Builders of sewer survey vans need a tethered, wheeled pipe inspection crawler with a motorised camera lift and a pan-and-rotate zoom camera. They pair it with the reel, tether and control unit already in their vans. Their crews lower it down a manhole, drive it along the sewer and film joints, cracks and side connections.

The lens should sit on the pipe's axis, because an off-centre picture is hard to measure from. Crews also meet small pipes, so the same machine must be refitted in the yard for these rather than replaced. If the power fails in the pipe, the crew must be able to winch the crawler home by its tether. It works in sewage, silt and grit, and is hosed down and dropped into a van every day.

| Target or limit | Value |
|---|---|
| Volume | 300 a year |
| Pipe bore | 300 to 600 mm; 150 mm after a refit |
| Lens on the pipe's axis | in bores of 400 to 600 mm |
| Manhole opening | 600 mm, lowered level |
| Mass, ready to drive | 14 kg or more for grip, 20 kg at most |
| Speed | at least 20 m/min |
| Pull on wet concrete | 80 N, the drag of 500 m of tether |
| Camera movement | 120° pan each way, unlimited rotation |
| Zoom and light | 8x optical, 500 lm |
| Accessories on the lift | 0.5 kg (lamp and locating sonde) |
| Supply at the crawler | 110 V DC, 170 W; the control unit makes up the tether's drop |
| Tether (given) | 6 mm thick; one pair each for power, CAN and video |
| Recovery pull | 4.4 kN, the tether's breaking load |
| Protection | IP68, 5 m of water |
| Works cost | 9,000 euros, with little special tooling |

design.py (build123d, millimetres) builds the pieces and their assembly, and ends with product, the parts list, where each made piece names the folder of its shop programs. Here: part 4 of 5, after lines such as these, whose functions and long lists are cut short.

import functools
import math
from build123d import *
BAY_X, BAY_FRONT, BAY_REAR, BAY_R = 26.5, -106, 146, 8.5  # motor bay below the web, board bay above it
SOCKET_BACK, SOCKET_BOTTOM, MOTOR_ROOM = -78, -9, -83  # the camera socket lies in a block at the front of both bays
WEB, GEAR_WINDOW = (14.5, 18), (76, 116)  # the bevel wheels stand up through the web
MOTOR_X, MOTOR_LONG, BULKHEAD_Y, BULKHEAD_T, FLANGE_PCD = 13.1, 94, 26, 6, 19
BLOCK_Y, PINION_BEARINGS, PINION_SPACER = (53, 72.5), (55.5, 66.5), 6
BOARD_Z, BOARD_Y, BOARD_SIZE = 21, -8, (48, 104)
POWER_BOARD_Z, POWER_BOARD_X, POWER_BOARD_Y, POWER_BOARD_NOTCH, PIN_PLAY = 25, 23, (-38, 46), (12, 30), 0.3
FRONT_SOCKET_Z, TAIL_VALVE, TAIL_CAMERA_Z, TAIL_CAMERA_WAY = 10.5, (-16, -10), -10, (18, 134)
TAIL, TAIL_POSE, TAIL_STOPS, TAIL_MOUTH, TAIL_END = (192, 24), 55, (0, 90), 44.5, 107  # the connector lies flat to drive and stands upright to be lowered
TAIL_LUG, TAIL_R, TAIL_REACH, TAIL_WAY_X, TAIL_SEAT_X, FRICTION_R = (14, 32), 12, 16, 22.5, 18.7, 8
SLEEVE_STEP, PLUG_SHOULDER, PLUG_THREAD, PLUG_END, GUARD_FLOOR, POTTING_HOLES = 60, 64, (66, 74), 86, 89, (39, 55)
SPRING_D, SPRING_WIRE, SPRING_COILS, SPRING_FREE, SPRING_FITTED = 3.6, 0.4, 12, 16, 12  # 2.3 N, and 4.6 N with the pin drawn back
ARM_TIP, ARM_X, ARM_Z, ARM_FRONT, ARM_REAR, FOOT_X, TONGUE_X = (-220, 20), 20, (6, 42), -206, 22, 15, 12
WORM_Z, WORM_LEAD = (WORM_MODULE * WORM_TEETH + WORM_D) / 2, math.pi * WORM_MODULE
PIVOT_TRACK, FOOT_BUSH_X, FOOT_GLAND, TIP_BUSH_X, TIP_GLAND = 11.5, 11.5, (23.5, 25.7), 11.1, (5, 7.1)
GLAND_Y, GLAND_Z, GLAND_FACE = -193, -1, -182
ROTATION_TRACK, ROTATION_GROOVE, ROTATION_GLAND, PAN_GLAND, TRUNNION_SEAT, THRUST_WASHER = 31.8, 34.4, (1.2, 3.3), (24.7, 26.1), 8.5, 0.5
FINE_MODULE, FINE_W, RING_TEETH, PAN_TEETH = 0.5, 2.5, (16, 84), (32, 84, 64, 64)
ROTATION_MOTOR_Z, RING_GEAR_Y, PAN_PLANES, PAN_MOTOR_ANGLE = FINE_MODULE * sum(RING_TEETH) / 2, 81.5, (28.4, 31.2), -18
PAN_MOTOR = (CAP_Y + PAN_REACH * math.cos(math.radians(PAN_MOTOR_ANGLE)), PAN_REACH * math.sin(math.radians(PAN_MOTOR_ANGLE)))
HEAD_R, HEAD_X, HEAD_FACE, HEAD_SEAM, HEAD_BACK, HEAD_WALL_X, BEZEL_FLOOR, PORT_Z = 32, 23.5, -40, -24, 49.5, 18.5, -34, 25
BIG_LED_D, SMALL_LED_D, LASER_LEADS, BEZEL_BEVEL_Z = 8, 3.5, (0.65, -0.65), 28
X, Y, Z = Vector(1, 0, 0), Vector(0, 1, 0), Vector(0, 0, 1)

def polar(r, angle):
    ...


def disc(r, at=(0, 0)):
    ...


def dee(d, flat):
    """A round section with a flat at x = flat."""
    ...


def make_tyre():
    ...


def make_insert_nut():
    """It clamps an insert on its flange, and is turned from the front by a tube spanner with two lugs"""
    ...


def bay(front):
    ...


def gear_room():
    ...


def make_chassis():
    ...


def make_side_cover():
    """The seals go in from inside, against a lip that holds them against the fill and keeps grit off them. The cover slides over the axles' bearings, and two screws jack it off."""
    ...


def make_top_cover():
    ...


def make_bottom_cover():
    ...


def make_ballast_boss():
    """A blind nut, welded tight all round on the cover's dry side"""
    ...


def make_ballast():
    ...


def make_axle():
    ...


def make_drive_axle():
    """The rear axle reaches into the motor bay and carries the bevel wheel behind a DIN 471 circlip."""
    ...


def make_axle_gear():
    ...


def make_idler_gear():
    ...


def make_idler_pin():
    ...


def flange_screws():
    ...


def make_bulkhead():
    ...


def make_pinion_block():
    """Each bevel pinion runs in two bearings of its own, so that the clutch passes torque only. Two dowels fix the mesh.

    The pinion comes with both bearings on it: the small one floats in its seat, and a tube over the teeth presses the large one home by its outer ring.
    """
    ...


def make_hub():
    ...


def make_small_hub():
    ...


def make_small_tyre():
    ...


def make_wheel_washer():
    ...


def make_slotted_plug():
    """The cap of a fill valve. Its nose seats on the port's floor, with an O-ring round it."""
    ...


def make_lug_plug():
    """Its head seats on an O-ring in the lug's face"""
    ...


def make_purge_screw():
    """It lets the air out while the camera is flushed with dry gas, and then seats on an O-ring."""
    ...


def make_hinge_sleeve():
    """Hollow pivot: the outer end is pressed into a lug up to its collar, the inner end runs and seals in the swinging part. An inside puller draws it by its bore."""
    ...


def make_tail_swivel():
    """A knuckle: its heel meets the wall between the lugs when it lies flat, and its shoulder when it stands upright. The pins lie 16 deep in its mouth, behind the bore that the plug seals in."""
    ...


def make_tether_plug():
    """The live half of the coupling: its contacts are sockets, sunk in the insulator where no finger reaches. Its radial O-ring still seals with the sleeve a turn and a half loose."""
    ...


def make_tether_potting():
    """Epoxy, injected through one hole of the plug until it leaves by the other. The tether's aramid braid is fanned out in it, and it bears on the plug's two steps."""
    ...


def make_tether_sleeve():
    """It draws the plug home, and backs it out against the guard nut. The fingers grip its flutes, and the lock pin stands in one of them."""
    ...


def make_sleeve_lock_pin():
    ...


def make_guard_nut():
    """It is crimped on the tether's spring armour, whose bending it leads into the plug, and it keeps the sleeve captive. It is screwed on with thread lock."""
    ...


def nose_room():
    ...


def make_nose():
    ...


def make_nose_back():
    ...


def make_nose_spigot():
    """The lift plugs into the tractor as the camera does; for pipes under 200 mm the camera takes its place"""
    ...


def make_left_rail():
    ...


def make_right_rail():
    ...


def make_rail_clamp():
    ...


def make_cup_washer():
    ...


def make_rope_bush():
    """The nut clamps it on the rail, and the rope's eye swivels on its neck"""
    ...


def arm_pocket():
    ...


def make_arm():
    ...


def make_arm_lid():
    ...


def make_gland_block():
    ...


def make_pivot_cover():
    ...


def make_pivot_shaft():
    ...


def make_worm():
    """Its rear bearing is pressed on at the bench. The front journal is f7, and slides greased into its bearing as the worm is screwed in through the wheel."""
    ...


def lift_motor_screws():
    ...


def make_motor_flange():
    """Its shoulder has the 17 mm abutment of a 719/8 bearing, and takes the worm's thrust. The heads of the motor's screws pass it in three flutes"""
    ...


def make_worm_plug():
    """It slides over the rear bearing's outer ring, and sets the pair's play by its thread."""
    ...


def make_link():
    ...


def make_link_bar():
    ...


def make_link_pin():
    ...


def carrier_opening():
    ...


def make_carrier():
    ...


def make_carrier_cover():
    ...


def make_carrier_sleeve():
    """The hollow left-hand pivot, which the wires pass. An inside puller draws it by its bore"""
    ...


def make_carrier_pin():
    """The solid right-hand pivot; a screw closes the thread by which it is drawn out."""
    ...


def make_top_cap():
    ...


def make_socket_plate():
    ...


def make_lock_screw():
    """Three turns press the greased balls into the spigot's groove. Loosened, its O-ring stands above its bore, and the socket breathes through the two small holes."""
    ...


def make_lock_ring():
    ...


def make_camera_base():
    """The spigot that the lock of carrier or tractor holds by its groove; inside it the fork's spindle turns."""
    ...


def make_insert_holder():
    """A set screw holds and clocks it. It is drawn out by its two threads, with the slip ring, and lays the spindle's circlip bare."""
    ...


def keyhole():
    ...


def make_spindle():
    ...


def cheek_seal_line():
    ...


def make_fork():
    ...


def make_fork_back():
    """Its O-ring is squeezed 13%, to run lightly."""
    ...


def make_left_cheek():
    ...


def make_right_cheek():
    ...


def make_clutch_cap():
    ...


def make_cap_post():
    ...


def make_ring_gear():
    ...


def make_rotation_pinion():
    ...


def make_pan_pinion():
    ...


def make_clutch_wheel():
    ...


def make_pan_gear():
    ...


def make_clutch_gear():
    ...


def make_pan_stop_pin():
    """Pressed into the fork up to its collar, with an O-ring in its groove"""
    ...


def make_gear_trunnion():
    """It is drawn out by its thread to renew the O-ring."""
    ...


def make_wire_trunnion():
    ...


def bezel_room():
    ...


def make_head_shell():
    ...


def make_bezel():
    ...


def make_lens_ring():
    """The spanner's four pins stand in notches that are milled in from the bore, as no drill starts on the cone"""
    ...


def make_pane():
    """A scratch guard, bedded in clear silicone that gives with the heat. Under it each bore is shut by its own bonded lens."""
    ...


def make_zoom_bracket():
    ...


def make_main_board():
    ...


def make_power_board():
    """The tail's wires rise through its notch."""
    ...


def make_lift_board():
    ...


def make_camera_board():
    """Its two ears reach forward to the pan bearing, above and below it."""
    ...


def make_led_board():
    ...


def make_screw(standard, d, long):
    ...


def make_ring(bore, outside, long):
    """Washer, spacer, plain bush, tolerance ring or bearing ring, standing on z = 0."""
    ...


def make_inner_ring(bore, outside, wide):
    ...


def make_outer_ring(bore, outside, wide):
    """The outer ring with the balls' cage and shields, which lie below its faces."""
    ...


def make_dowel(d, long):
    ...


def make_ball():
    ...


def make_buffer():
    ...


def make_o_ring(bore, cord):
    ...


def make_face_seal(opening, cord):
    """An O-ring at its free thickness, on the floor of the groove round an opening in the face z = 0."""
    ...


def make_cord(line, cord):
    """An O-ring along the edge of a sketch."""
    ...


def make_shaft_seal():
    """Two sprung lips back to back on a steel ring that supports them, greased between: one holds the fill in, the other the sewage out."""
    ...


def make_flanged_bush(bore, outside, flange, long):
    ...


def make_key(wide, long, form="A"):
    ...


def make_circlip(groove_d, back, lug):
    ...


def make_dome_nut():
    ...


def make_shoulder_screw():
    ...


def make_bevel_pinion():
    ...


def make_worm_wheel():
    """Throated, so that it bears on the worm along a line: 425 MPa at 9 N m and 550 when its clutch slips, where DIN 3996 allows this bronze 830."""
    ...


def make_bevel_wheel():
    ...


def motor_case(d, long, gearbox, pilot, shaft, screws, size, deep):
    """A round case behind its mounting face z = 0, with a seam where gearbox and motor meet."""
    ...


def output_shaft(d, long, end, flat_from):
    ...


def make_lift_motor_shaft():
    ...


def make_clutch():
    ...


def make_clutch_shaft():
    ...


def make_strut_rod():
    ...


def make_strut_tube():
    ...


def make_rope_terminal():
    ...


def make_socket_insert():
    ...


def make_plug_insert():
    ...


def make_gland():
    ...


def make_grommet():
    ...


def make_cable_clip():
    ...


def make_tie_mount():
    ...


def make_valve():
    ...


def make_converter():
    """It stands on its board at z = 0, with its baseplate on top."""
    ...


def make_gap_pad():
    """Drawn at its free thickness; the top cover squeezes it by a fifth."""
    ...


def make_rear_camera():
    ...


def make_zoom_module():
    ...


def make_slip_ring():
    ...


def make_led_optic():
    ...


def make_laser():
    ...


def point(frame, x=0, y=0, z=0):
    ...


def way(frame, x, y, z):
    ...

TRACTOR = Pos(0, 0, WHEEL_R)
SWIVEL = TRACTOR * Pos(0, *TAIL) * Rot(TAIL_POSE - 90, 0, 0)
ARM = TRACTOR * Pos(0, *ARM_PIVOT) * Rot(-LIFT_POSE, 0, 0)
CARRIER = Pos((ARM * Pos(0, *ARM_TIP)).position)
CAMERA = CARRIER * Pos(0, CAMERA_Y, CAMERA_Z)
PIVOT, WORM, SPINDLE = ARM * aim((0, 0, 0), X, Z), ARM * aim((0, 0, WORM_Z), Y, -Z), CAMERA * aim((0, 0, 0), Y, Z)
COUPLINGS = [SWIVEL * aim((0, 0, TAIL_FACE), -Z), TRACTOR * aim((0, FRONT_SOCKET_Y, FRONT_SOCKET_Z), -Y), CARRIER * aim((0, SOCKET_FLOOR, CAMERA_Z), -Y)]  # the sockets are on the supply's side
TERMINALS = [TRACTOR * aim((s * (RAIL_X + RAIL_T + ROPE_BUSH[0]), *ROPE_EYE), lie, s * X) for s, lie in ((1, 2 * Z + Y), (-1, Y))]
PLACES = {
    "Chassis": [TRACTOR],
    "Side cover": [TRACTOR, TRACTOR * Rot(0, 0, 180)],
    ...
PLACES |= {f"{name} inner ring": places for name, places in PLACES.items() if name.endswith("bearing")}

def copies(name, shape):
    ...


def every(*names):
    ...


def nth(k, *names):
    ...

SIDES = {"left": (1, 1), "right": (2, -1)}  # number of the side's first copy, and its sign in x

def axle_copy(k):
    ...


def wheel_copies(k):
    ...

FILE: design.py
def joins():
    def join(how, these, those):
        return [[a, those[k % len(those)], how] for k, a in enumerate(these)]

    axles, covers = [axle_copy(k) for k in range(1, 7)], every("Side cover")
    return [
        *join("press", every("Idler pin", "Cover dowel", "Block dowel"), ["Chassis-1"]), *join("press", every("Axle seal"), covers),
        *join("press", every("Idler bush"), every("Idler gear")), *join("overmould", every("Tyre", "Small tyre"), every("Hub", "Small hub")),
        *join("press", every("Chassis bearing inner ring", "Cover bearing inner ring"), axles),
        *join("press", every("Pivot bush"), every("Pivot cover")), *join("press", every("Carrier bush"), ["Arm-1"]), *join("press", every("Link bush"), every("Link")),
        ["Worm bearing-1", "Motor flange-1", "press"], ["Worm bearing inner ring-2", "Worm-1", "press"],
        *join("press", every("Rotation bearing"), ["Camera base-1"]), *join("press", every("Rotation bearing inner ring"), ["Spindle-1"]),
        *join("press", every("Pinion bearing"), ["Pinion block-1"]), *join("press", every("Pinion bearing inner ring", "Pinion tail bearing inner ring"), every("Bevel pinion")),
        *join("press", every("Fork back dowel", "Pan stop pin"), ["Fork-1"]), *join("press", every("Spindle", "Slip ring rotor"), ["Rotor sleeve-1"]),
        ["Worm pin-1", "Lift motor shaft-1", "press"], ["Lock pin peg-1", "Sleeve lock pin-1", "press"], ["Tether grommet-1", "Tether plug-1", "press"], *join("weld", every("Ballast boss"), ["Bottom cover-1"]),
        # H7/s6, pressed in wet with retaining compound, which seals the fit
        *join("press", every("Hinge sleeve", "Carrier sleeve", "Carrier pin"), nth(1, "Chassis", "Chassis", "Carrier", "Carrier")), *join("press", every("Wire trunnion", "Gear trunnion"), ["Head shell-1"]),
        *join("press", every("Camera key"), nth(1, "Carrier", "Chassis")),
        # The slip clutches grip like a press fit only up to their torque
        *join("press", every("Pivot shaft", "Worm wheel"), ["Lift slip clutch-1"]), *join("press", every("Camera base", "Ring gear"), ["Rotation slip clutch-1"]),
        *join("press", every("Clutch gear", "Clutch wheel"), ["Pan slip clutch-1"]),
        # Epoxy
        *join("glue", every("Rear camera"), nth(1, "Carrier", "Chassis")), *join("glue", every("LED optic", "Flood lens", "Laser"), ["Bezel-1"]),
        ["Slip ring-1", "Insert holder-1", "glue"], *join("glue", nth(1, "Tether potting", "Socket insert"), ["Tether plug-1"]),
        # Clear silicone
        *join("glue", every("Pane"), ["Bezel-1"]),
        # The leads of lasers and converter pass their boards and are soldered on the back
        *join("solder", every("Laser"), ["LED board-1"]), ["Converter-1", "Power board-1", "solder"],
        # Self-adhesive
        *join("glue", every("Tie mount", "Nose buffer", "Gap pad"), nth(1, "Chassis", "Chassis", "Arm", "Carrier", "Zoom module", "Nose", "Converter")),
        # Retaining compound
        *join("glue", every("Rotation pinion", "Pan pinion", "Pan gear"), every("Camera motor shaft", "Gear trunnion")),
        *join("glue", every("Wheel key"), axles), *join("glue", every("Pan bearing"), ["Fork-1"]), *join("glue", every("Pan bearing inner ring"), every("Wire trunnion", "Gear trunnion")),
        # Every thread that passes a sealed wall has thread sealant, and still unscrews
        *join("glue", every("Wire way plug", "Worm plug", "Motor flange screw", "Cap post"), nth(1, "Chassis", "Arm", "Arm", "Arm", "Fork", "Fork")),
        *join("glue", every("Fill valve", "Cable gland"), nth(1, "Chassis", "Carrier", "Nose", "Fork", "Nose back", "Gland block")), ["Holder screw-1", "Camera base-1", "glue"],
    ]


# ================================================================ Wiring
# The control unit feeds the tether with isolated DC, and adds its drop of 7.5 V in 100 m; no core is an earth, and none is tied to the housing.
# Rails: 110 V 1.6 A (2.4 A without the main board's limit) from the reel through the tether to the power board; 24 V 6.5 A, held there by the main board (10 A with all bridges at their limit, of the converter's 12.5 A)
# to the main board; 12 V 2.2 A (2.9 A with lift, pan and rotation at their limit) from the main board to lift and camera; 3.3 V on each board for its controller and the encoders.
# No fuse or bridge limit lies above the contacts and wires behind it: 12 V bus 3 A on XH; camera branch 1.5 A on PH and on two SH contacts a pole;
# drive motors 4.1 A on two XH contacts a pole; lift motor 1.35 A on PH; pan and rotation motors 0.23 A on SH.
# Drive motors, their encoders, the clutches and the tail camera: main board. Lift motor, rear camera and lamp port: lift board.
# Pan and rotation motors, zoom module, lamps and lasers: camera board. The stop button on the control unit cuts the tether's supply.
# The main board drives the video up the tether as a balanced signal, whose mean is also the reference of the control unit's isolated CAN node.
TETHER = ["+110V", "110V_RTN", "CAN_H", "CAN_L", "LINE_P", "LINE_N"]
BUS, BUS_COLOURS = ["+12V", "GND", "CAN_H", "CAN_L", "VIDEO", "VIDEO_RTN"], ["red", "black", "yellow", "green", "white", "blue"]
CAMERA_BUS, CAMERA_BUS_COLOURS = BUS + BUS[:2], BUS_COLOURS + BUS_COLOURS[:2]


def end(on, by, frame, at, out, row=(1, 0, 0), **more):
    return {"on": on, "by": by, "at": point(frame, *at), "out": way(frame, *out), "row": way(frame, *row), **more}


def cups(on, frame, z):
    """The six solder cups on the back of a socket insert (z < 0) or plug insert, which is wired before it goes into its seat."""
    return end(on, "solder", frame, (0, 0, z), (0, 0, z / abs(z)), after=on, pins={str(k + 1): point(frame, *polar(3.5, 60 * k), z) for k in range(6)})


def plug(board, ref, **more):
    return {"board": f"{board} board-1", "ref": ref, **more}


def hold(frame, at, along, **how):
    return {"at": point(frame, *at), "along": way(frame, *along), **how}


def tie(k):
    return hold(PLACES["Tie mount"][k - 1], (0, 0, 4.6), (0, 1, 0), tie=f"Tie mount-{k}")


def led(frame, *points):
    return [point(frame, *p) for p in points]


def wires(nets, first, second, sizes, amps, colours=BUS_COLOURS, pins=None):
    """One wire a net from pin to pin; sizes are those of the power and of the signal wires, amps is for each power wire only."""
    power = lambda net: net[0] == "+" and net != "+3V3" or net in ("110V_RTN", "CLUTCH", "LAMP", "LAMPS") or net[-3:-1] == "_M" or net == "GND" and "+3V3" not in nets
    return [[net, f"{first}.{a}", f"{second}.{b}", f"AWG{sizes[not power(net)]} {colour} PTFE", amps if power(net) else 0.04]
            for net, colour, (a, b) in zip(nets, colours, pins or [(k + 1, k + 1) for k in range(len(nets))])]


def motor_plug(name, contacts=1):
    """The nets of a motor with its encoder, with so many contacts for each of the motor's poles."""
    return [f"{name}_M1"] * contacts + ["+3V3", f"{name}_A", f"{name}_B", "GND"] + [f"{name}_M2"] * contacts


def motor_harness(name, net, after, socket, motor, run, sizes, amps, contacts=1):
    return {"name": name, "after": after, "ends": {"board": socket | {"keyed": "each lead reaches only its own socket"}, "motor": motor}, "runs": [["motor", *run, "board"]],
            "wires": wires(motor_plug(net, contacts), "board", "motor", sizes, amps / contacts, ["red"] * contacts + ["orange", "yellow", "green", "blue"] + ["black"] * contacts)}


def cores(nets, amps, heavy=""):
    """The first two cores carry the power, and may be of a heavier size."""
    return [[net, str(k + 1), str(k + 1), colour + heavy * (k < 2), amps if k < 2 else 0.04] for k, (net, colour) in enumerate(zip(nets, BUS_COLOURS))]


def tractor_harnesses():
    harnesses = [
        {"name": "Tether", "after": "Tether grommet-1",
         "ends": {"plug": cups("Socket insert-1", COUPLINGS[0], -12), "reel": {"by": "open", "body": "tail", "at": [-150, 430, 3.2], "out": [1, -0.3, 0]}},
         "holds": {"anchor": hold(SWIVEL, (0, 0, PLUG_END - 18), (0, 0, 1), by="Tether potting-1", after="Tether potting-1"),
                   "grip": hold(SWIVEL, (0, 0, PLUG_END - 4), (0, 0, 1), by="Tether grommet-1"), "mouth": hold(SWIVEL, (0, 0, GUARD_FLOOR + 2), (0, 0, 1)),
                   "crimp": hold(SWIVEL, (0, 0, TAIL_END - 8), (0, 0, 1), by="Guard nut-1", after="Guard nut-1"),
                   **{name: {"at": [18, 360 - z / 4, z], "along": [0, 0.25, -1]} for name, z in (("armour", 80), ("ferrule", 78), ("ferrule end", 62))}},
         "runs": [["plug", 31, "anchor", 14, "grip", 9, "mouth"],
                  {"via": ["mouth", 8, "crimp", 218, [2, 276, 208], [9, 303, 207], [15, 325, 172], "armour"], "cover": "conduit 11.5"},
                  ["armour", 2.1, "ferrule"], {"via": ["ferrule", 16.5, "ferrule end"], "cover": "grey conduit 12"}, ["ferrule end", 227, [0, 360, 18], [-70, 402, 4], "reel"]],
         "cables": [{"kind": "6x0.14 orange aramid tether, three twisted pairs", "d": 6, "colour": "orange", "from": "plug", "to": "reel", "cores": cores(TETHER, 1.6, " 0.75 mm2")}]},
        {"name": "Tail", "after": "Main board screw-1",
         "ends": {"inlet": cups("Plug insert-1", COUPLINGS[0], 10), "power": plug("Power", "J1", fitted_in_place=True),
                  "camera": end("Rear camera-2", "lead", PLACES["Rear camera"][1], (0, 0, -18), (0, 0, -1)), "board": plug("Main", "J2", fitted_in_place=True)},
         "holds": {"rear": tie(1), "front": tie(2)},
         "runs": [{"cover": "braid", "via": ["inlet", 115, point(SWIVEL, -1, 0, 7), *led(TRACTOR, (6, *TAIL), (17, *TAIL), (TAIL_WAY_X, TAIL[0] - 7, TAIL[1]), (TAIL_WAY_X, BAY_REAR, TAIL[1]), (23, 128, 32)), "rear"]},
                  ["camera", 70, *led(TRACTOR, (8, 134, -5), (*TAIL_CAMERA_WAY, WEB[0]), (20, 129, 27)), "rear"],
                  ["rear", 36, point(TRACTOR, 20, 129, 33), "power"], {"via": ["rear", 40, "front"], "cover": "twisted"}, {"via": ["front", 50, "board"], "cover": "twisted"}],
         "wires": wires(TETHER[:2], "inlet", "power", (24, 28), 1.6) + wires(TETHER[2:], "inlet", "board", (24, 28), 0, BUS_COLOURS[2:], [(k + 2, k) for k in range(1, 5)])
                  + wires(["+12V_TAIL", "GND", "TAIL_VIDEO"], "camera", "board", (30, 30), 0.1, ["orange", "brown", "grey"], [(k, k + 4) for k in (1, 2, 3)])},
        {"name": "24 V", "after": "Main board screw-1",
         "ends": {"power": plug("Power", "J2", out=[0, 0, 1]), "board": plug("Main", "J1")},
         "runs": [["power", 36, point(TRACTOR, -9, 62, 37), "board"]], "wires": wires(["+24V_IN", "GND"], "power", "board", (16, 16), 6.5, pins=[(2, 1), (1, 2)])},
        {"name": "Front socket", "after": "Main board screw-1", "ends": {"socket": cups("Socket insert-2", COUPLINGS[1], -12), "board": plug("Main", "J7", fitted_in_place=True, keyed="red housing")},
         "runs": [["socket", 76, *led(TRACTOR, (0, -71, 17), (0, -66, 34), (0, -45, 39)), "board"]], "wires": wires(["+12V_LIFT", *BUS[1:]], "board", "socket", (24, 26), 2.2)},
    ]
    for side, (n, s) in SIDES.items():
        x = s * MOTOR_X
        harnesses += [
            motor_harness(f"{side.title()} motor", side.upper(), "Main board screw-1", plug("Main", f"J{4 + n}"), end(f"Drive motor-{n}", "lead", TRACTOR, (x, BULKHEAD_Y - MOTOR_LONG + 2, 13), (0, 0, 1)),
                          [44, *led(TRACTOR, (x, -68, 30), (0.85 * x, -61, 39))], (24, 26), 2.5, 2),
            {"name": f"{side.title()} clutch", "after": "Main board screw-1",
             "ends": {"board": plug("Main", f"J{2 + n}", keyed="either socket serves"), "clutch": end(f"Release clutch-{n}", "lead", TRACTOR, (x, 47.5, 13), (0, 0, 1))},
             "runs": [["clutch", 34, point(TRACTOR, 0.85 * x, 46, 34), "board"]], "wires": wires(["+24V_CLUTCH", "CLUTCH"], "board", "clutch", (26, 26), 0.13)}]
    return harnesses


def lift_harnesses():
    glands, clips, tip = PLACES["Cable gland"], PLACES["Cable clip"], ARM_TIP
    return [
        {"name": "Lift cable", "after": "Clip screw-3",
         "ends": {"nose": cups("Plug insert-2", COUPLINGS[1], 10), "in nose": {"by": "strip", **hold(glands[0], (0, 0, -6), (0, 0, 1))},
                  "in arm": {"by": "strip", "body": "arm", **hold(glands[1], (0, 0, -6), (0, 0, 1))}, "board": plug("Lift", "J1", fitted_in_place=True)},
         "holds": {**{f"gland {k}": hold(at, (0, 0, 8), (0, 0, 1), by=f"Cable gland-{k}") for k, at in enumerate(glands, 1)},
                   **{f"clip {k}": hold(at, (0, 3, 0), (0, 0, 1), by=f"Cable clip-{k}") for k, at in enumerate(clips, 1)}},
         "runs": [["nose", 88, *led(TRACTOR, (0, -128, FRONT_SOCKET_Z), (1, -139, 20), (6, -140, 49)), "in nose"],
                  ["in nose", 14, "gland 1", 155, "clip 1", 225, *led(TRACTOR, (22, 62, 66), (10, 82, 92)), "clip 3", 38, "clip 2", 24.5, "gland 2", 14, "in arm"],
                  ["in arm", 65, *led(ARM, (0, GLAND_Y, 4), (-1, GLAND_Y + 1, 15), (-7, GLAND_Y + 4, 30), (-9, -181, 35)), "board"]],
         "wires": wires(BUS, "nose", "in nose", (24, 28), 2.2) + wires(BUS, "in arm", "board", (24, 28), 2.2),
         "cables": [{"kind": "6x0.22 grey robot cable, three twisted pairs", "d": 5, "colour": "grey", "from": "in nose", "to": "in arm", "cores": cores(BUS, 2.2)}]},  # the nose breathes with the arm between its cores, so one sensor watches both
        motor_harness("Lift motor", "LIFT", "Lift board screw-1", plug("Lift", "J4"), end("Lift motor-1", "lead", WORM, (0, 0, -105), (0, 0, -1), (0, 1, 0)), [45, *led(ARM, (0, -122, 28), (0, -132, 32))], (26, 28), 0.85),
        {"name": "Carrier", "after": "Carrier pin screw-1",
         "ends": {"bus": plug("Lift", "J2", fitted_in_place=True), "extras": plug("Lift", "J3", fitted_in_place=True), "socket": cups("Socket insert-3", COUPLINGS[2], -12),
                  "lamp": cups("Socket insert-4", PLACES["Socket insert"][3], -12), "rear camera": end("Rear camera-1", "lead", PLACES["Rear camera"][0], (0, 0, -18), (0, 0, -1))},
         "holds": {"arm": tie(3), "carrier": tie(4)},
         "runs": [["bus", 16, "arm"], ["extras", 35, point(ARM, 9, -172, 36), "arm"],
                  ["arm", 73, *led(ARM, (3, -195, 24), (0, -202, tip[1]), (0, -213, tip[1]), (6, *tip), (15, *tip)), "carrier"],
                  ["carrier", 40, point(CARRIER, 10, -28, -3), "socket"], ["carrier", 45, point(CARRIER, 8, -29, 8), "lamp"], ["carrier", 60, point(CARRIER, 9, -27, 14), "rear camera"]],
         "wires": wires(["+12V_CAMERA", *BUS[1:4], "FRONT_VIDEO", "FRONT_RTN"], "bus", "socket", (28, 30), 1) + wires(["+12V_EXTRAS", "GND", "REAR_VIDEO"], "extras", "rear camera", (30, 30), 0.1)
                  + wires(["+12V_EXTRAS", "LAMP"], "extras", "lamp", (30, 30), 0.25, ["orange", "brown"], [(4, 1), (5, 2)])},
    ]


def camera_harnesses():
    pan_y, pan_z = PAN_MOTOR
    return [
        {"name": "Camera plug", "after": "Slip ring-1",
         "ends": {"plug": cups("Plug insert-3", COUPLINGS[2], 10), "ring": end("Slip ring-1", "lead", SPINDLE, (0, 0, 107.5), (0, 0, 1))},
         "runs": [["plug", 10, "ring"]], "wires": wires(CAMERA_BUS, "plug", "ring", (28, 28), 0.5, CAMERA_BUS_COLOURS, [(k % 6 + 1, k + 1) for k in range(8)])},
        {"name": "Slip ring", "after": "Camera board screw-1",
         "ends": {"ring": end("Slip ring rotor-1", "lead", SPINDLE, (0, 0, 82), (0, 0, -1), pitch=0.7), "board": plug("Camera", "J1", fitted_in_place=True, keyed="red housing")},
         "runs": [["ring", 55, *led(CAMERA, (1, 72, 0), (10, 64, 2), (26, 64, 2)), "board"]], "wires": wires(CAMERA_BUS, "ring", "board", (28, 28), 0.5, CAMERA_BUS_COLOURS)},
        motor_harness("Rotation motor", "ROTATION", "Camera board screw-1", plug("Camera", "J2"), end("Camera motor-1", "lead", CAMERA, (0, 58, ROTATION_MOTOR_Z - 6), (0, 0, -1), (0, 1, 0)),
                      [45, *led(CAMERA, (8, 62, 11), (26, 64, 11))], (30, 30), 0.13),
        motor_harness("Pan motor", "PAN", "Camera board screw-1", plug("Camera", "J3"), end("Camera motor-2", "lead", CAMERA, (2.5, pan_y, pan_z), (1, 0, 0), (0, 0, 1)),
                      [36, point(CAMERA, 26, 64, -10)], (30, 30), 0.13),
        {"name": "Head", "after": "Camera board screw-1",
         "ends": {"board": plug("Camera", "J4", fitted_in_place=True), "lamps": plug("LED", "J1", after="Zoom bracket screw-1"),
                  "zoom": end("Zoom module-1", "JST SH 5", CAMERA, (-8, BEZEL_FLOOR + 55, 9), (0, 1, 0), (0, 0, 1), after="Zoom bracket screw-1")},
         "holds": {"head": tie(5) | {"after": "Zoom bracket screw-1"}},
         "runs": [["board", 70, *led(CAMERA, (32.5, 10, 0), (35, 4, 0), (30, 0, 0), (21, 0, 0), (16.5, 6, 0), (16.5, 20, 0)), "head"],
                  ["head", 80, *led(CAMERA, (-11, 26, -5), (-16.4, 19, -11), (-16.5, -18, -12)), "lamps"], ["head", 25, point(CAMERA, -6, 30, 4), "zoom"]],
         "wires": wires(["+12V_ZOOM", "GND", "VIDEO", "VIDEO_RTN", "ZOOM_TX"], "board", "zoom", (32, 32), 0.21, ["red", "black", "white", "blue", "violet"])
                  + wires(["+12V_LAMPS", "LAMPS", "LASERS"], "board", "lamps", (30, 32), 0.52, ["orange", "brown", "grey"], [(k + 5, k) for k in (1, 2, 3)])},
    ]


def lowering_rope():
    """A sheathed wire rope from rail to rail, by which the crawler is let down a manhole, and its two crimped ferrules. 

    It is 415 long from eye to eye: the top of the lift needs 405, and from 420 it could drop behind the folded arm."""
    left, right = ([f"{side} rope eye", point(TERMINALS[n - 1], 1.5, 0, 35), way(TERMINALS[n - 1], 0, 0, -s)] for side, (n, s) in SIDES.items())
    rise = [["chassis", point(TRACTOR, -40, 52, z), [0, 0, 1]] for z in (72, 85)]
    over = [["arm", point(ARM, *at), way(ARM, *to)] for at, to in (((-31, -120, 26), (0.4, -0.4, 0.8)), ((-26, -126, 37), (0.4, -0.4, 0.8)), ((-14, -129, 46), (1, 0, 0)),
                                                                   ((2, -129, 46), (1, 0, 0)), ((40, -133, 66), (1, 0, 0)), ((57, -130, 48), (0, 0.3, -1)), ((34, -118, 20), (-0.3, 0.5, -0.8)))]
    return [{"d": 6, "finish": "yellow rope", "through": [right, *rise, *over, ["chassis", point(TRACTOR, 37, 46, 106), [0.2, -0.9, -0.3]], left]},
            *({"d": 8, "finish": "aluminium", "through": ferrule} for ferrule in (rise, over[:2]))]


# ================================================================ Order of assembly
def put(names, *moves):
    """A step: the copies come in by the moves, which are listed from their place outward."""
    step = {"put": [names] if isinstance(names, str) else names}
    if len(moves) == 1:
        return step | {"from": list(moves[0].normalized()), "travel": moves[0].length}
    return step | ({"path": [list(move) for move in moves]} if moves else {})


def group(name, steps, *moves):
    """Builds a group aside and brings it in."""
    return [{"group": name, "steps": steps}, put(f"@{name}", *moves)]


def bearing(name, k, move):
    return put(nth(k, name, f"{name} inner ring"), move)


def valve(k, move):
    return [put(f"Fill valve-{k}", move), *group(f"valve cap {k}", [put(f"Slotted plug-{k}"), put(f"Slotted plug O-ring-{k}", -move)], move)]


def insert(name, k, out):
    """An insert with its O-ring, and the nut that holds it, from the front of their seat."""
    return [*group(f"insert {k}", [put(name), put(f"Insert O-ring-{k}", -out)], out), put(f"Insert nut-{k}", out)]


def lock(k, balls):
    return [*(put(balls[n:n + 2], 50 * Z) for n in range(0, len(balls), 2)), *group(f"lock {k}", [put(f"Lock screw-{k}"), put(f"Lock O-ring-{k}", 20 * Z)], 40 * Z)]


def gear_side(n, s):
    out, steps = s * X * 70, []
    axles, mine = (n, n + 2, n + 4), lambda name: every(name)[n - 1::2]
    steps += [put(mine(name), out) for name in ("Idler pin", "Cover dowel", "Side cover O-ring")]
    for k in axles:
        steps += group(f"axle {k}", [put(axle_copy(k)), bearing("Cover bearing", k, out), put(f"Axle gear-{k}", -out), put(f"Axle shim-{k}", -out), bearing("Chassis bearing", k, -out)], out)
    for k in axles[:2]:
        steps += group(f"idler {k}", [put(f"Idler gear-{k}"), put(f"Idler bush-{k}", out)], out)
    steps += group(f"side cover {n}", [put(f"Side cover-{n}"), put(mine("Axle seal"), -out)], out)
    return steps + [put(mine("Side cover screw") + mine("Accessory screw"), out), put(f"Bevel key-{n}", 5 * Y, -60 * Z), put(f"Bevel wheel-{n}", -15 * s * X, -70 * Z), put(f"Bevel circlip-{n}", -6 * s * X, -60 * Z)]


def tractor_steps():
    pinions = [put("Pinion block-1")]
    for n in (1, 2):
        pinions += group(f"pinion {n}", [put(f"Bevel pinion-{n}"), bearing("Pinion bearing", n, -30 * Y), put(f"Pinion spacer-{n}", -30 * Y), bearing("Pinion tail bearing", n, -30 * Y)], 30 * Y)
    pinions += [put(nth(n, "Release clutch", "Release clutch shaft"), -40 * Y) for n in (1, 2)]
    pack = [put("Bulkhead-1"), *(put(nth(n, "Drive motor", "Drive motor shaft"), -130 * Y) for n in (1, 2)), put(every("Motor screw, thread lock"), 40 * Y), *group("pinions", pinions, 30 * Y)]
    tail = Vector(way(SWIVEL, 0, 0, 40))
    swivel = [put("Tail swivel-1"), *insert("Plug insert-1", 1, tail), put("Lock pin spring-1", tail), put("Sleeve lock pin-1", tail), put("Lock pin peg-1", Vector(way(SWIVEL, 0, 20, 0))),
              *(put(f"Tail friction ring-{n}", 20 * s * X) for n, s in SIDES.values())]
    steps = [put("Chassis-1"), put("Camera key-2", 30 * Z), *gear_side(1, 1), *gear_side(2, -1), *group("motor pack", pack, -9 * Y, -60 * Z), put(every("Block dowel"), 50 * Z),
             put(every("Block screw, thread lock", "Bulkhead screw, thread lock"), 50 * Z), put(every("Tie mount")[:2], -5 * X, 50 * Z), put(every("Power board spacer"), 50 * Z),
             *group("power board", [put("Power board-1"), put("Converter-1", 20 * Z)], 50 * Z), put(every("Converter screw, thread lock"), 50 * Z),
             *insert("Socket insert-2", 4, -60 * Y), put("Rear camera-2", 70 * Y), *group("swivel", swivel, 60 * Y)]
    for n, s in SIDES.values():
        steps += group(f"tail pivot {n}", [put(f"Hinge sleeve-{n}"), put(f"Hinge O-ring-{n}", -20 * s * X)], 70 * s * X)
    return steps + [
        put(every("Main board spacer"), 50 * Z), put("Main board-1", 50 * Z), put(every("Main board screw"), 50 * Z),
        *(put(f"{name}-{n}", 50 * s * X) for n, s in SIDES.values() for name in ("Lug plug O-ring", "Lug plug")), put("Wire way plug-1", 60 * Y), *valve(1, 70 * Y),
        put(every("Top cover O-ring", "Gap pad"), 50 * Z), put("Top cover-1", 50 * Z), put(every("Top cover screw"), 50 * Z),
        put("Bottom cover O-ring-1", -30 * Z), *group("bottom cover", [put("Bottom cover-1"), put(every("Ballast boss"), 20 * Z)], -30 * Z), put(every("Bottom cover screw"), -30 * Z),
        put("Ballast-1", -30 * Z), put(every("Ballast screw, thread lock"), -40 * Z)]


def lift_steps():
    back, up = Vector(way(ARM, 0, 1, 0)), Vector(way(ARM, 0, 0, 1))
    cartridge = [put("Motor flange-1"), put(nth(1, "Lift motor", "Lift motor shaft"), -30 * back), put(every("Lift motor screw, thread lock"), 40 * back),
                 bearing("Worm bearing", 1, 20 * back)]
    steps = [put("Arm-1"), *group("lift motor", cartridge, 150 * back),
             *group("pivot", [put("Pivot shaft-1"), put("Lift slip clutch-1", 60 * X), put("Worm wheel-1", 60 * X)], 80 * X),
             {"group": "worm", "steps": [put("Worm-1"), bearing("Worm bearing", 2, 20 * back)]}, put("@worm", 55 * back) | {"lead": WORM_LEAD, "at": point(WORM)},
             put("Worm pin-1", 30 * up), put("Motor flange screw-1", 30 * up), put("Worm plug-1", 30 * back)]
    for n, s in SIDES.values():
        out = 60 * s * X
        steps += [put(f"Pivot cover O-ring-{n}", out), *group(f"pivot cover {n}", [put(f"Pivot cover-{n}"), put(f"Pivot shaft O-ring-{n}", -out), put(f"Pivot bush-{n}", -out)], out),
                  put(every("Pivot cover screw")[n - 1::2], out), put(f"Carrier pivot O-ring-{n}", out), put(f"Carrier bush-{n}", out)]
    carrier = [put("Carrier-1"), *insert("Socket insert-3", 5, -60 * Y), *insert("Socket insert-4", 6, 30 * Z), put("Rear camera-1", 30 * Y), *valve(2, -30 * X),
               put("Tie mount-4", 20 * X), put("Camera key-1", 30 * Z), put("Lock ring-1", 20 * Z), put(every("Lock ring screw"), 20 * Z), put("Socket plate-1", -20 * Y), put(every("Socket plate screw"), -20 * Y)]
    steps += [*group("gland block", [put("Gland block-1"), put("Cable gland-2", 20 * back), put("Gland block O-ring-1", 20 * up)], -40 * up), put(every("Gland block screw"), -40 * up),
              put("Lift board-1", 50 * up), put(every("Lift board screw"), 50 * up), put("Tie mount-3", -2 * X, 30 * up), *group("carrier", carrier, -50 * Y),
              put("Carrier sleeve-1", 50 * X), put("Carrier pin-1", -50 * X), put("Carrier pin screw-1", -40 * X),
              put("Carrier O-ring-1", 30 * X), put("Carrier cover-1", 30 * X), put(every("Carrier cover screw"), 30 * X),
              *group("top cap", [put("Top cap-1"), put("Top cap O-ring-1", -20 * Z)], 20 * Z), put(every("Top cap screw"), 30 * Z)]
    steps.insert(1, put("Wire way plug-2", -20 * back))
    for n, s in SIDES.values():
        out = 50 * s * X
        steps += [put("Link bar-1", 80 * s * X)] * (n == 2)
        steps += [*group(f"link {n}", [put(f"Link-{n}"), put(every("Link bush")[n - 1::2], -out)], out), put(f"Link pin-{n}", out), put(f"Link pin screw, thread lock-{n}", out)]
    for side, (n, s) in SIDES.items():
        out, plate = 50 * s * X, f"{side.title()} rail-1"
        strut = [put(plate), put(f"Rope screw, thread lock-{n}", -out), put(f"Strut spacer-{n + 2}", -out), put(nth(n, "Gas strut rod", "Gas strut tube"), -out), put(f"Strut screw, thread lock-{n + 2}", -out), put(f"Strut nut-{n}", out)]
        steps += [put(f"Strut spacer-{n}", out), *group(f"{side} rail", strut, out), put(f"Link bar screw, thread lock-{n}", out), put(f"Strut screw, thread lock-{n}", out)]
    spigot = [put("Nose spigot-1"), *insert("Plug insert-2", 2, 30 * Y), put("Spigot O-ring-1", 40 * Y), *group("nose plate", [put("Nose back-1"), put(nth(1, "Spigot root O-ring", "Cable gland"), 30 * Y)], -20 * Y),
              put(every("Nose spigot screw, thread lock"), -20 * Y)]
    nose = [put("Nose-1"), put("Nose O-ring-1", 20 * Y), *group("nose back", spigot, 20 * Y), put(every("Nose back screw"), 50 * Y), put("Nose buffer-1", 20 * Z), *valve(3, 20 * Z)]
    steps += [*group("nose", nose, -60 * Y), put("Cable clip-1", -20 * X), put("Clip screw-1", -20 * X), put(every("Cable clip")[1:], -20 * up), put(every("Clip screw")[1:], -20 * up),
              put("Arm lid O-ring-1", 4 * up, 30 * back, 60 * up), put("Arm lid-1", 4 * up, 30 * back, 60 * up), put(every("Arm lid screw"), 60 * up)]
    return steps + [put(f"{name}-{n}", 40 * s * X) for n, s in SIDES.values() for name in ("Cup washer", "Nose screw, thread lock", "Rope bush", "Rope terminal", "Rope washer", "Rope nut")]


def camera_steps():
    zoom = [put("Zoom bracket-1"), put("Zoom module-1", 30 * Y), put(every("Zoom module screw"), -20 * Y), put("Tie mount-5", 20 * Y)]
    bezel = [put("Bezel-1"), put(every("Laser"), 30 * Y), put("LED board-1", 30 * Y), put(every("LED optic", "Flood lens"), -20 * Y), put(every("Pane"), -20 * Y), put("Window O-ring-1", -20 * Y), put("Window-1", -20 * Y),
             put("Lens ring-1", -20 * Y), *group("zoom", zoom, 30 * Y), put(every("Zoom bracket screw"), 70 * Y)]
    head = [put("Head shell-1"), put("Bezel O-ring-1", -20 * Y), *group("bezel", bezel, -70 * Y), put(every("Bezel screw"), -40 * Y), put("Head washer-1", 20 * X), put("Head washer-2", -20 * X)]
    spindle = [put("Spindle-1"), put(nth(1, "Camera motor", "Camera motor shaft"), -20 * Y), put(every("Camera motor screw, thread lock")[:2], 40 * Y), put("Rotation pinion-1", 40 * Y)]
    base = [put("Camera base-1"), bearing("Rotation bearing", 1, -20 * Y), bearing("Rotation bearing", 2, 50 * Y), put("Base O-ring-1", 40 * Y), put("Fork washer-1", -20 * Y),
            *group("fork back", [put("Fork back-1"), put("Rotation O-ring-1", 20 * Y)], -20 * Y), put("Rotation slip clutch-1", -20 * Y), put("Ring gear-1", -20 * Y)]
    # The slip ring's short leads are soldered to the insert in the open, and it passes the holder's bore ahead of the insert
    wired = [put("Plug insert-3"), put("Insert O-ring-3", -30 * Y), put(nth(1, "Slip ring", "Slip ring rotor"), -20 * Y)]
    contacts = [put("Insert holder-1"), *group("insert 3", wired, 60 * Y), put("Insert nut-3", 30 * Y), put("Rotor sleeve-1", -20 * Y), put("Holder O-ring-1", 20 * Y)]
    steps = [put("Fork-1"), put(nth(2, "Camera motor", "Camera motor shaft"), 80 * X), put(every("Camera motor screw, thread lock")[2:], -20 * X), put("Pan pinion-1", -20 * X),
             *group("spindle", spindle, 50 * Y), put(every("Spindle screw, thread lock"), 50 * Y), put(every("Fork back O-ring", "Fork back dowel"), 40 * Y), *group("camera base", base, 40 * Y),
             put(every("Fork back screw"), 60 * Y), put("Spindle circlip-1", 40 * Y), *group("contacts", contacts, 60 * Y), put("Holder screw-1", -20 * Z), *group("head", head, -100 * Y),
             *group("pan stop", [put("Pan stop pin-1"), put("Stop pin O-ring-1", -20 * X)], 20 * X)]
    for (n, s), pin in zip(SIDES.values(), nth(1, "Wire trunnion", "Gear trunnion")):
        out = 40 * s * X
        steps += [put(f"Trunnion O-ring-{n}", out), put(pin, out), bearing("Pan bearing", n, out), put(f"Cap post-{n}", out)]
    steps += [*group("pan clutch", [put("Clutch gear-1"), put("Pan slip clutch-1", 20 * X), put("Clutch wheel-1", 20 * X)], -20 * X), put("Pan gear-1", -20 * X),
              put(every("Camera board spacer"), 20 * X), put("Camera board-1", 20 * X), put(every("Camera board screw"), 20 * X)]
    for side, (n, s) in SIDES.items():
        out = 30 * s * X
        steps += [put(f"Cheek O-ring-{n}", out), put(f"{side.title()} cheek-1", out), put(every("Cheek screw")[n - 1::2], out),
                  *group(f"cap {n}", [put(f"Clutch cap-{n}"), put(nth(n, "Clutch cap O-ring", "Cap post O-ring"), -out)], out), put(f"Clutch cap screw-{n}", out)]
    return steps + [put("Purge O-ring-1", 20 * X), put("Purge screw-1", 20 * X), *valve(4, -20 * Z)]


def order():
    tail = Vector(way(SWIVEL, 0, 0, 1))
    steps = tractor_steps() + group("lift", lift_steps(), -42 * Y, 90 * Z) + lock(2, every("Lock ball")[4:])
    for n, s in SIDES.values():
        steps += [put(f"Rail clamp-{n}", 50 * s * X), put(every("Clamp screw, thread lock")[n - 1::2], 50 * s * X)]
    steps += group("camera", camera_steps(), -70 * Y) + lock(1, every("Lock ball")[:4])
    for k in (3, 4, 1, 2, 5, 6):
        out = 70 * X * (1 if k % 2 else -1)
        steps += [put(f"Wheel shim-{k}", out), put(f"Wheel key-{k}", 4 * Y, out), *group(f"wheel {k}", [put(wheel_copies(k)[0]), put(wheel_copies(k)[1], out)], out),
                  put(f"Wheel washer-{k}", out), put(f"Wheel screw, thread lock-{k}", out)]
    tether = [put("Socket insert-1"), put("Tether plug-1", 30 * tail), put("Tether grommet-1", 30 * tail), put("Tether potting-1") | {"in_place": "poured"}, put("Tether O-ring-1", -30 * tail),
              put("Tether sleeve-1", 60 * tail), put("Guard nut-1", 30 * tail)]
    return steps + group("tether", tether, 40 * tail)


if __name__ == "__main__":
    assembly = Compound(children=[
        *copies("Chassis", make_chassis()),  # Chassis
        *copies("Side cover", make_side_cover()),  # Side cover
        *copies("Side cover O-ring", make_face_seal(gear_room(), 1.5)),  # Side cover O-ring
        *copies("Side cover screw", make_screw("ISO10642", 3, 10)),  # Side cover screw
        *copies("Cover dowel", make_dowel(3, 8)),  # Cover dowel
        *copies("Accessory screw", make_screw("ISO7380", 4, 6)),  # Accessory screw
        *copies("Top cover", make_top_cover()),  # Top cover
        *copies("Bottom cover", make_bottom_cover()),  # Bottom cover
        *copies("Top cover O-ring", make_face_seal(bay(SOCKET_BACK), 1.5)),  # Top cover O-ring
        *copies("Bottom cover O-ring", make_face_seal(bay(BAY_FRONT), 1.5)),  # Bottom cover O-ring
        *copies("Top cover screw", make_screw("ISO10642", 3, 8)),  # Top cover screw
        *copies("Bottom cover screw", make_screw("ISO10642", 3, 8)),  # Bottom cover screw
        *copies("Ballast boss", make_ballast_boss()),  # Ballast boss

        *copies("Ballast", make_ballast()),  # Ballast
        *copies("Ballast screw, thread lock", make_screw("ISO4762", 5, 20)),  # Ballast screw, thread lock
        *copies("Axle", make_axle()),  # Axle
        *copies("Drive axle", make_drive_axle()),  # Drive axle
        *copies("Axle gear", make_axle_gear()),  # Axle gear
        *copies("Axle shim", make_ring(10.05, 16, 0.5)),  # Axle shim
        *copies("Idler gear", make_idler_gear()),  # Idler gear
        *copies("Idler bush", make_ring(8.02, 10, 8)),  # Idler bush
        *copies("Idler pin", make_idler_pin()),  # Idler pin
        *copies("Chassis bearing", make_outer_ring(10, 19, 5)),  # Chassis bearing
        *copies("Chassis bearing inner ring", make_inner_ring(10, 19, 5)),  # Chassis bearing inner ring
        *copies("Cover bearing", make_outer_ring(17, 26, 5)),  # Cover bearing
        *copies("Cover bearing inner ring", make_inner_ring(17, 26, 5)),  # Cover bearing inner ring
        *copies("Axle seal", make_shaft_seal()),  # Axle seal
        *copies("Hub", make_hub()),  # Hub
        *copies("Tyre", make_tyre()),  # Tyre
        *copies("Small hub", make_small_hub()),  # Small hub
        *copies("Small tyre", make_small_tyre()),  # Small tyre
        *copies("Wheel key", make_key(4, 8, "AB")),  # Wheel key
        *copies("Wheel shim", make_ring(12.05, 18, 1)),  # Wheel shim
        *copies("Wheel washer", make_wheel_washer()),  # Wheel washer
        *copies("Wheel screw, thread lock", make_screw("ISO10642", 5, 16)),  # Wheel screw, thread lock
        *copies("Bevel wheel", make_bevel_wheel()),  # Bevel wheel
        *copies("Bevel key", make_key(3, 10)),  # Bevel key
        *copies("Bevel circlip", make_circlip(9.6, 1.8, 3.3)),  # Bevel circlip
        *copies("Bevel pinion", make_bevel_pinion()),  # Bevel pinion
        *copies("Pinion block", make_pinion_block()),  # Pinion block
        *copies("Pinion bearing", make_outer_ring(10, 22, 6)),  # Pinion bearing
        *copies("Pinion bearing inner ring", make_inner_ring(10, 22, 6)),  # Pinion bearing inner ring
        *copies("Pinion tail bearing", make_outer_ring(10, 19, 5)),  # Pinion tail bearing
        *copies("Pinion tail bearing inner ring", make_inner_ring(10, 19, 5)),  # Pinion tail bearing inner ring
        *copies("Pinion spacer", make_ring(10.1, 12.5, PINION_SPACER)),  # Pinion spacer
        *copies("Block screw, thread lock", make_screw("ISO4762", 3, 8)),  # Block screw, thread lock
        *copies("Block dowel", make_dowel(3, 12)),  # Block dowel
        *copies("Bulkhead", make_bulkhead()),  # Bulkhead
        *copies("Bulkhead screw, thread lock", make_screw("ISO7380", 3, 8)),  # Bulkhead screw, thread lock
        *copies("Drive motor", motor_case(26, MOTOR_LONG, 31, 12, 8, flange_screws(), 2.5, 5)),  # Drive motor
        *copies("Drive motor shaft", output_shaft(8, 17, dee(8, 3), 6)),  # Drive motor shaft
        *copies("Release clutch", make_clutch()),  # Release clutch
        *copies("Release clutch shaft", make_clutch_shaft()),  # Release clutch shaft
        *copies("Motor screw, thread lock", make_screw("ISO10642", 2.5, 10)),  # Motor screw, thread lock
        *copies("Power board", make_power_board()),  # Power board
        *copies("Power board spacer", make_ring(3.2, 5, POWER_BOARD_Z - WEB[1])),  # Power board spacer
        *copies("Converter", make_converter()),  # Converter
        *copies("Converter screw, thread lock", make_screw("ISO7380", 3, 25)),  # Converter screw, thread lock
        *copies("Gap pad", make_gap_pad()),  # Gap pad
        *copies("Main board", make_main_board()),  # Main board
        *copies("Main board spacer", make_ring(3.2, 6, BOARD_Z - WEB[1])),  # Main board spacer
        *copies("Main board screw", make_screw("ISO4762", 3, 8)),  # Main board screw
        *copies("Socket insert", make_socket_insert()),  # Socket insert
        *copies("Plug insert", make_plug_insert()),  # Plug insert
        *copies("Insert O-ring", make_o_ring(11, 1)),  # Insert O-ring
        *copies("Insert nut", make_insert_nut()),  # Insert nut
        *copies("Lug plug", make_lug_plug()),  # Lug plug
        *copies("Lug plug O-ring", make_face_seal(disc(7), 1.5)),  # Lug plug O-ring
        *copies("Slotted plug", make_slotted_plug()),  # Slotted plug
        *copies("Slotted plug O-ring", make_o_ring(10.5, 1)),  # Slotted plug O-ring
        *copies("Fill valve", make_valve()),  # Fill valve
        *copies("Wire way plug", make_screw("ISO4026", 8, 5)),  # Wire way plug
        *copies("Hinge sleeve", make_hinge_sleeve()),  # Hinge sleeve
        *copies("Hinge O-ring", make_o_ring(10.5, 1)),  # Hinge O-ring
        *copies("Tail swivel", make_tail_swivel()),  # Tail swivel
        *copies("Tether plug", make_tether_plug()),  # Tether plug
        *copies("Tether potting", make_tether_potting()),  # Tether potting
        *copies("Tether grommet", make_grommet()),  # Tether grommet
        *copies("Tether sleeve", make_tether_sleeve()),  # Tether sleeve
        *copies("Guard nut", make_guard_nut()),  # Guard nut
        *copies("Sleeve lock pin", make_sleeve_lock_pin()),  # Sleeve lock pin
        *copies("Lock pin peg", make_ring(1.2, 2, 8)),  # Lock pin peg
        *copies("Lock pin spring", make_ring(SPRING_D - 2 * SPRING_WIRE, SPRING_D, SPRING_FITTED)),  # Lock pin spring
        *copies("Tether O-ring", make_o_ring(19, 1.5)),  # Tether O-ring
        *copies("Tail friction ring", make_face_seal(disc(FRICTION_R), 1.5)),  # Tail friction ring
        *copies("Nose spigot", make_nose_spigot()),  # Nose spigot
        *copies("Nose spigot screw, thread lock", make_screw("ISO4762", 2.5, 8)),  # Nose spigot screw, thread lock
        *copies("Spigot root O-ring", make_face_seal(disc(14), 1)),  # Spigot root O-ring
        *copies("Spigot O-ring", make_o_ring(31.5, 1.5)),  # Spigot O-ring
        *copies("Nose", make_nose()),  # Nose
        *copies("Nose back", make_nose_back()),  # Nose back
        *copies("Nose O-ring", make_face_seal(nose_room(), 1)),  # Nose O-ring
        *copies("Nose back screw", make_screw("ISO10642", 3, 10)),  # Nose back screw
        *copies("Nose buffer", make_buffer()),  # Nose buffer
        *copies("Cable gland", make_gland()),  # Cable gland
        *copies("Cable clip", make_cable_clip()),  # Cable clip
        *copies("Clip screw", make_screw("ISO7380", 3, 5)),  # Clip screw
        *copies("Tie mount", make_tie_mount()),  # Tie mount
        *copies("Left rail", make_left_rail()),  # Left rail
        *copies("Right rail", make_right_rail()),  # Right rail
        *copies("Cup washer", make_cup_washer()),  # Cup washer
        *copies("Nose screw, thread lock", make_screw("ISO10642", 6, 16)),  # Nose screw, thread lock
        *copies("Rail clamp", make_rail_clamp()),  # Rail clamp
        *copies("Clamp screw, thread lock", make_screw("ISO7380", 4, 8)),  # Clamp screw, thread lock
        *copies("Rope terminal", make_rope_terminal()),  # Rope terminal
        *copies("Rope bush", make_rope_bush()),  # Rope bush
        *copies("Rope screw, thread lock", make_screw("ISO10642", 5, 18)),  # Rope screw, thread lock
        *copies("Rope washer", make_ring(5.3, 10, 1)),  # Rope washer
        *copies("Rope nut", make_dome_nut()),  # Rope nut
        *copies("Arm", make_arm()),  # Arm
        *copies("Arm lid", make_arm_lid()),  # Arm lid
        *copies("Arm lid O-ring", make_face_seal(arm_pocket(), 1)),  # Arm lid O-ring
        *copies("Arm lid screw", make_screw("ISO10642", 2.5, 8)),  # Arm lid screw
        *copies("Gland block", make_gland_block()),  # Gland block
        *copies("Gland block O-ring", make_face_seal(disc(4), 1)),  # Gland block O-ring
        *copies("Gland block screw", make_screw("ISO4762", 3, 12)),  # Gland block screw
        *copies("Pivot cover", make_pivot_cover()),  # Pivot cover
        *copies("Pivot cover O-ring", make_face_seal(disc(17), 1)),  # Pivot cover O-ring
        *copies("Pivot cover screw", make_screw("ISO10642", 2.5, 8)),  # Pivot cover screw
        *copies("Pivot bush", make_flanged_bush(12.03, 14, 20, 12)),  # Pivot bush
        *copies("Pivot shaft", make_pivot_shaft()),  # Pivot shaft
        *copies("Pivot shaft O-ring", make_o_ring(PIVOT_TRACK, 1.5)),  # Pivot shaft O-ring
        *copies("Worm wheel", make_worm_wheel()),  # Worm wheel
        *copies("Lift slip clutch", make_ring(11.93, 14.04, 20)),  # Lift slip clutch
        *copies("Worm", make_worm()),  # Worm
        *copies("Worm bearing", make_outer_ring(8, 19, 6)),  # Worm bearing
        *copies("Worm bearing inner ring", make_inner_ring(8, 19, 6)),  # Worm bearing inner ring
        *copies("Worm pin", make_dowel(2, 8)),  # Worm pin
        *copies("Worm plug", make_worm_plug()),  # Worm plug
        *copies("Motor flange", make_motor_flange()),  # Motor flange
        *copies("Motor flange screw", make_screw("ISO4026", 4, 10)),  # Motor flange screw
        *copies("Lift motor", motor_case(22, 72, 32, 9.96, 6, lift_motor_screws(), 2, 4)),  # Lift motor
        *copies("Lift motor shaft", make_lift_motor_shaft()),  # Lift motor shaft
        *copies("Lift motor screw, thread lock", make_screw("ISO4762", 2, 6)),  # Lift motor screw, thread lock
        *copies("Lift board", make_lift_board()),  # Lift board
        *copies("Lift board screw", make_screw("ISO4762", 2.5, 6)),  # Lift board screw
        *copies("Link", make_link()),  # Link
        *copies("Link bush", make_flanged_bush(8.03, 10, 15, 4)),  # Link bush
        *copies("Link bar", make_link_bar()),  # Link bar
        *copies("Link bar screw, thread lock", make_screw("ISO7380", 5, 12)),  # Link bar screw, thread lock
        *copies("Link pin", make_link_pin()),  # Link pin
        *copies("Link pin screw, thread lock", make_screw("ISO10642", 5, 16)),  # Link pin screw, thread lock
        *copies("Gas strut tube", make_strut_tube()),  # Gas strut tube
        *copies("Gas strut rod", make_strut_rod()),  # Gas strut rod
        *copies("Strut spacer", make_ring(6.05, 12, 3.9)),  # Strut spacer
        *copies("Strut screw, thread lock", make_shoulder_screw()),  # Strut screw, thread lock
        *copies("Strut nut", make_dome_nut()),  # Strut nut
        *copies("Carrier", make_carrier()),  # Carrier
        *copies("Carrier cover", make_carrier_cover()),  # Carrier cover
        *copies("Carrier O-ring", make_face_seal(carrier_opening(), 1)),  # Carrier O-ring
        *copies("Carrier cover screw", make_screw("ISO10642", 2.5, 8)),  # Carrier cover screw
        *copies("Carrier bush", make_flanged_bush(12.03, 14, 20, 5)),  # Carrier bush
        *copies("Carrier pivot O-ring", make_o_ring(PIVOT_TRACK, 1.5)),  # Carrier pivot O-ring
        *copies("Carrier sleeve", make_carrier_sleeve()),  # Carrier sleeve
        *copies("Carrier pin", make_carrier_pin()),  # Carrier pin
        *copies("Carrier pin screw", make_screw("ISO10642", 4, 8)),  # Carrier pin screw
        *copies("Top cap", make_top_cap()),  # Top cap
        *copies("Top cap O-ring", make_face_seal(disc(9), 1.5)),  # Top cap O-ring
        *copies("Top cap screw", make_screw("ISO10642", 3, 12)),  # Top cap screw
        *copies("Rear camera", make_rear_camera()),  # Rear camera
        *copies("Socket plate", make_socket_plate()),  # Socket plate
        *copies("Socket plate screw", make_screw("ISO10642", 2.5, 8)),  # Socket plate screw
        *copies("Camera key", make_dowel(3, 20)),  # Camera key
        *copies("Lock screw", make_lock_screw()),  # Lock screw
        *copies("Lock O-ring", make_o_ring(17.5, 1.5)),  # Lock O-ring
        *copies("Lock ring", make_lock_ring()),  # Lock ring
        *copies("Lock ring screw", make_screw("ISO10642", 2.5, 6)),  # Lock ring screw
        *copies("Lock ball", make_ball()),  # Lock ball
        *copies("Camera base", make_camera_base()),  # Camera base
        *copies("Base O-ring", make_o_ring(31.5, 1.5)),  # Base O-ring
        *copies("Rotation O-ring", make_o_ring(31.5, 1.5)),  # Rotation O-ring
        *copies("Fork washer", make_ring(32, 45, THRUST_WASHER)),  # Fork washer
        *copies("Insert holder", make_insert_holder()),  # Insert holder
        *copies("Holder O-ring", make_o_ring(24.5, 1)),  # Holder O-ring
        *copies("Holder screw", make_screw("ISO4026", 3, 6)),  # Holder screw
        *copies("Slip ring", make_slip_ring()),  # Slip ring
        *copies("Slip ring rotor", make_ring(0, 5.96, 20)),  # Slip ring rotor
        *copies("Rotor sleeve", make_ring(5.8, 9.2, 6)),  # Rotor sleeve
        *copies("Ring gear", make_ring_gear()),  # Ring gear
        *copies("Rotation slip clutch", make_ring(29.96, 31.04, 3)),  # Rotation slip clutch
        *copies("Rotation bearing", make_outer_ring(17, 26, 5)),  # Rotation bearing
        *copies("Rotation bearing inner ring", make_inner_ring(17, 26, 5)),  # Rotation bearing inner ring
        *copies("Spindle", make_spindle()),  # Spindle
        *copies("Spindle circlip", make_circlip(16.2, 2.3, 3.8)),  # Spindle circlip
        *copies("Spindle screw, thread lock", make_screw("ISO10642", 2.5, 8)),  # Spindle screw, thread lock
        *copies("Camera motor", motor_case(12, 28, 10, 4, 3, [(4.5, 0), (-4.5, 0)], 1.6, 2.2)),  # Camera motor
        *copies("Camera motor shaft", output_shaft(3, 6.5, dee(3, 1), 2.6)),  # Camera motor shaft
        *copies("Camera motor screw, thread lock", make_screw("ISO10642", 1.6, 4)),  # Camera motor screw, thread lock
        *copies("Rotation pinion", make_rotation_pinion()),  # Rotation pinion
        *copies("Pan pinion", make_pan_pinion()),  # Pan pinion
        *copies("Fork", make_fork()),  # Fork
        *copies("Fork back", make_fork_back()),  # Fork back
        *copies("Fork back O-ring", make_face_seal(keyhole(), 1)),  # Fork back O-ring
        *copies("Fork back screw", make_screw("ISO10642", 2.5, 10)),  # Fork back screw
        *copies("Fork back dowel", make_dowel(3, 8)),  # Fork back dowel
        *copies("Purge screw", make_purge_screw()),  # Purge screw
        *copies("Purge O-ring", make_face_seal(disc(3.3), 1)),  # Purge O-ring
        *copies("Left cheek", make_left_cheek()),  # Left cheek
        *copies("Right cheek", make_right_cheek()),  # Right cheek
        *copies("Cheek O-ring", make_cord(cheek_seal_line(), 1.5)),  # Cheek O-ring
        *copies("Cheek screw", make_screw("ISO4762", 2.5, 8)),  # Cheek screw
        *copies("Clutch cap", make_clutch_cap()),  # Clutch cap
        *copies("Clutch cap O-ring", make_face_seal(disc(14), 1)),  # Clutch cap O-ring
        *copies("Clutch cap screw", make_screw("ISO10642", 2.5, 6)),  # Clutch cap screw
        *copies("Cap post", make_cap_post()),  # Cap post
        *copies("Cap post O-ring", make_o_ring(3, 1)),  # Cap post O-ring
        *copies("Clutch gear", make_clutch_gear()),  # Clutch gear
        *copies("Clutch wheel", make_clutch_wheel()),  # Clutch wheel
        *copies("Pan slip clutch", make_ring(9.96, 11.04, FINE_W)),  # Pan slip clutch
        *copies("Pan gear", make_pan_gear()),  # Pan gear
        *copies("Pan bearing", make_outer_ring(10, 15, 4)),  # Pan bearing
        *copies("Pan bearing inner ring", make_inner_ring(10, 15, 4)),  # Pan bearing inner ring
        *copies("Pan stop pin", make_pan_stop_pin()),  # Pan stop pin
        *copies("Stop pin O-ring", make_o_ring(4.5, 1)),  # Stop pin O-ring
        *copies("Camera board", make_camera_board()),  # Camera board
        *copies("Camera board spacer", make_ring(2.2, 4, 0.8)),  # Camera board spacer
        *copies("Camera board screw", make_screw("ISO4762", 2, 6)),  # Camera board screw
        *copies("Wire trunnion", make_wire_trunnion()),  # Wire trunnion
        *copies("Gear trunnion", make_gear_trunnion()),  # Gear trunnion
        *copies("Trunnion O-ring", make_o_ring(9.5, 1)),  # Trunnion O-ring
        *copies("Head washer", make_ring(10.1, 20, THRUST_WASHER)),  # Head washer
        *copies("Head shell", make_head_shell()),  # Head shell
        *copies("Bezel", make_bezel()),  # Bezel
        *copies("Bezel O-ring", make_face_seal(bezel_room(), 1)),  # Bezel O-ring
        *copies("Bezel screw", make_screw("ISO4762", 3, 20)),  # Bezel screw
        *copies("Window", make_ring(0, 31, 2)),  # Window
        *copies("Window O-ring", make_face_seal(disc(12.5), 1)),  # Window O-ring
        *copies("Lens ring", make_lens_ring()),  # Lens ring
        *copies("Pane", make_pane()),  # Pane
        *copies("LED optic", make_led_optic()),  # LED optic
        *copies("Flood lens", make_ring(0, SMALL_LED_D - 0.06, 2.4)),  # Flood lens
        *copies("Laser", make_laser()),  # Laser
        *copies("LED board", make_led_board()),  # LED board
        *copies("Zoom bracket", make_zoom_bracket()),  # Zoom bracket
        *copies("Zoom bracket screw", make_screw("ISO4762", 2, 10)),  # Zoom bracket screw
        *copies("Zoom module", make_zoom_module()),  # Zoom module
        *copies("Zoom module screw", make_screw("ISO4762", 2, 6)),  # Zoom module screw
    ])

    product = {
        "name": "Sewer pipe inspection crawler robot",
        "yearly": 300,
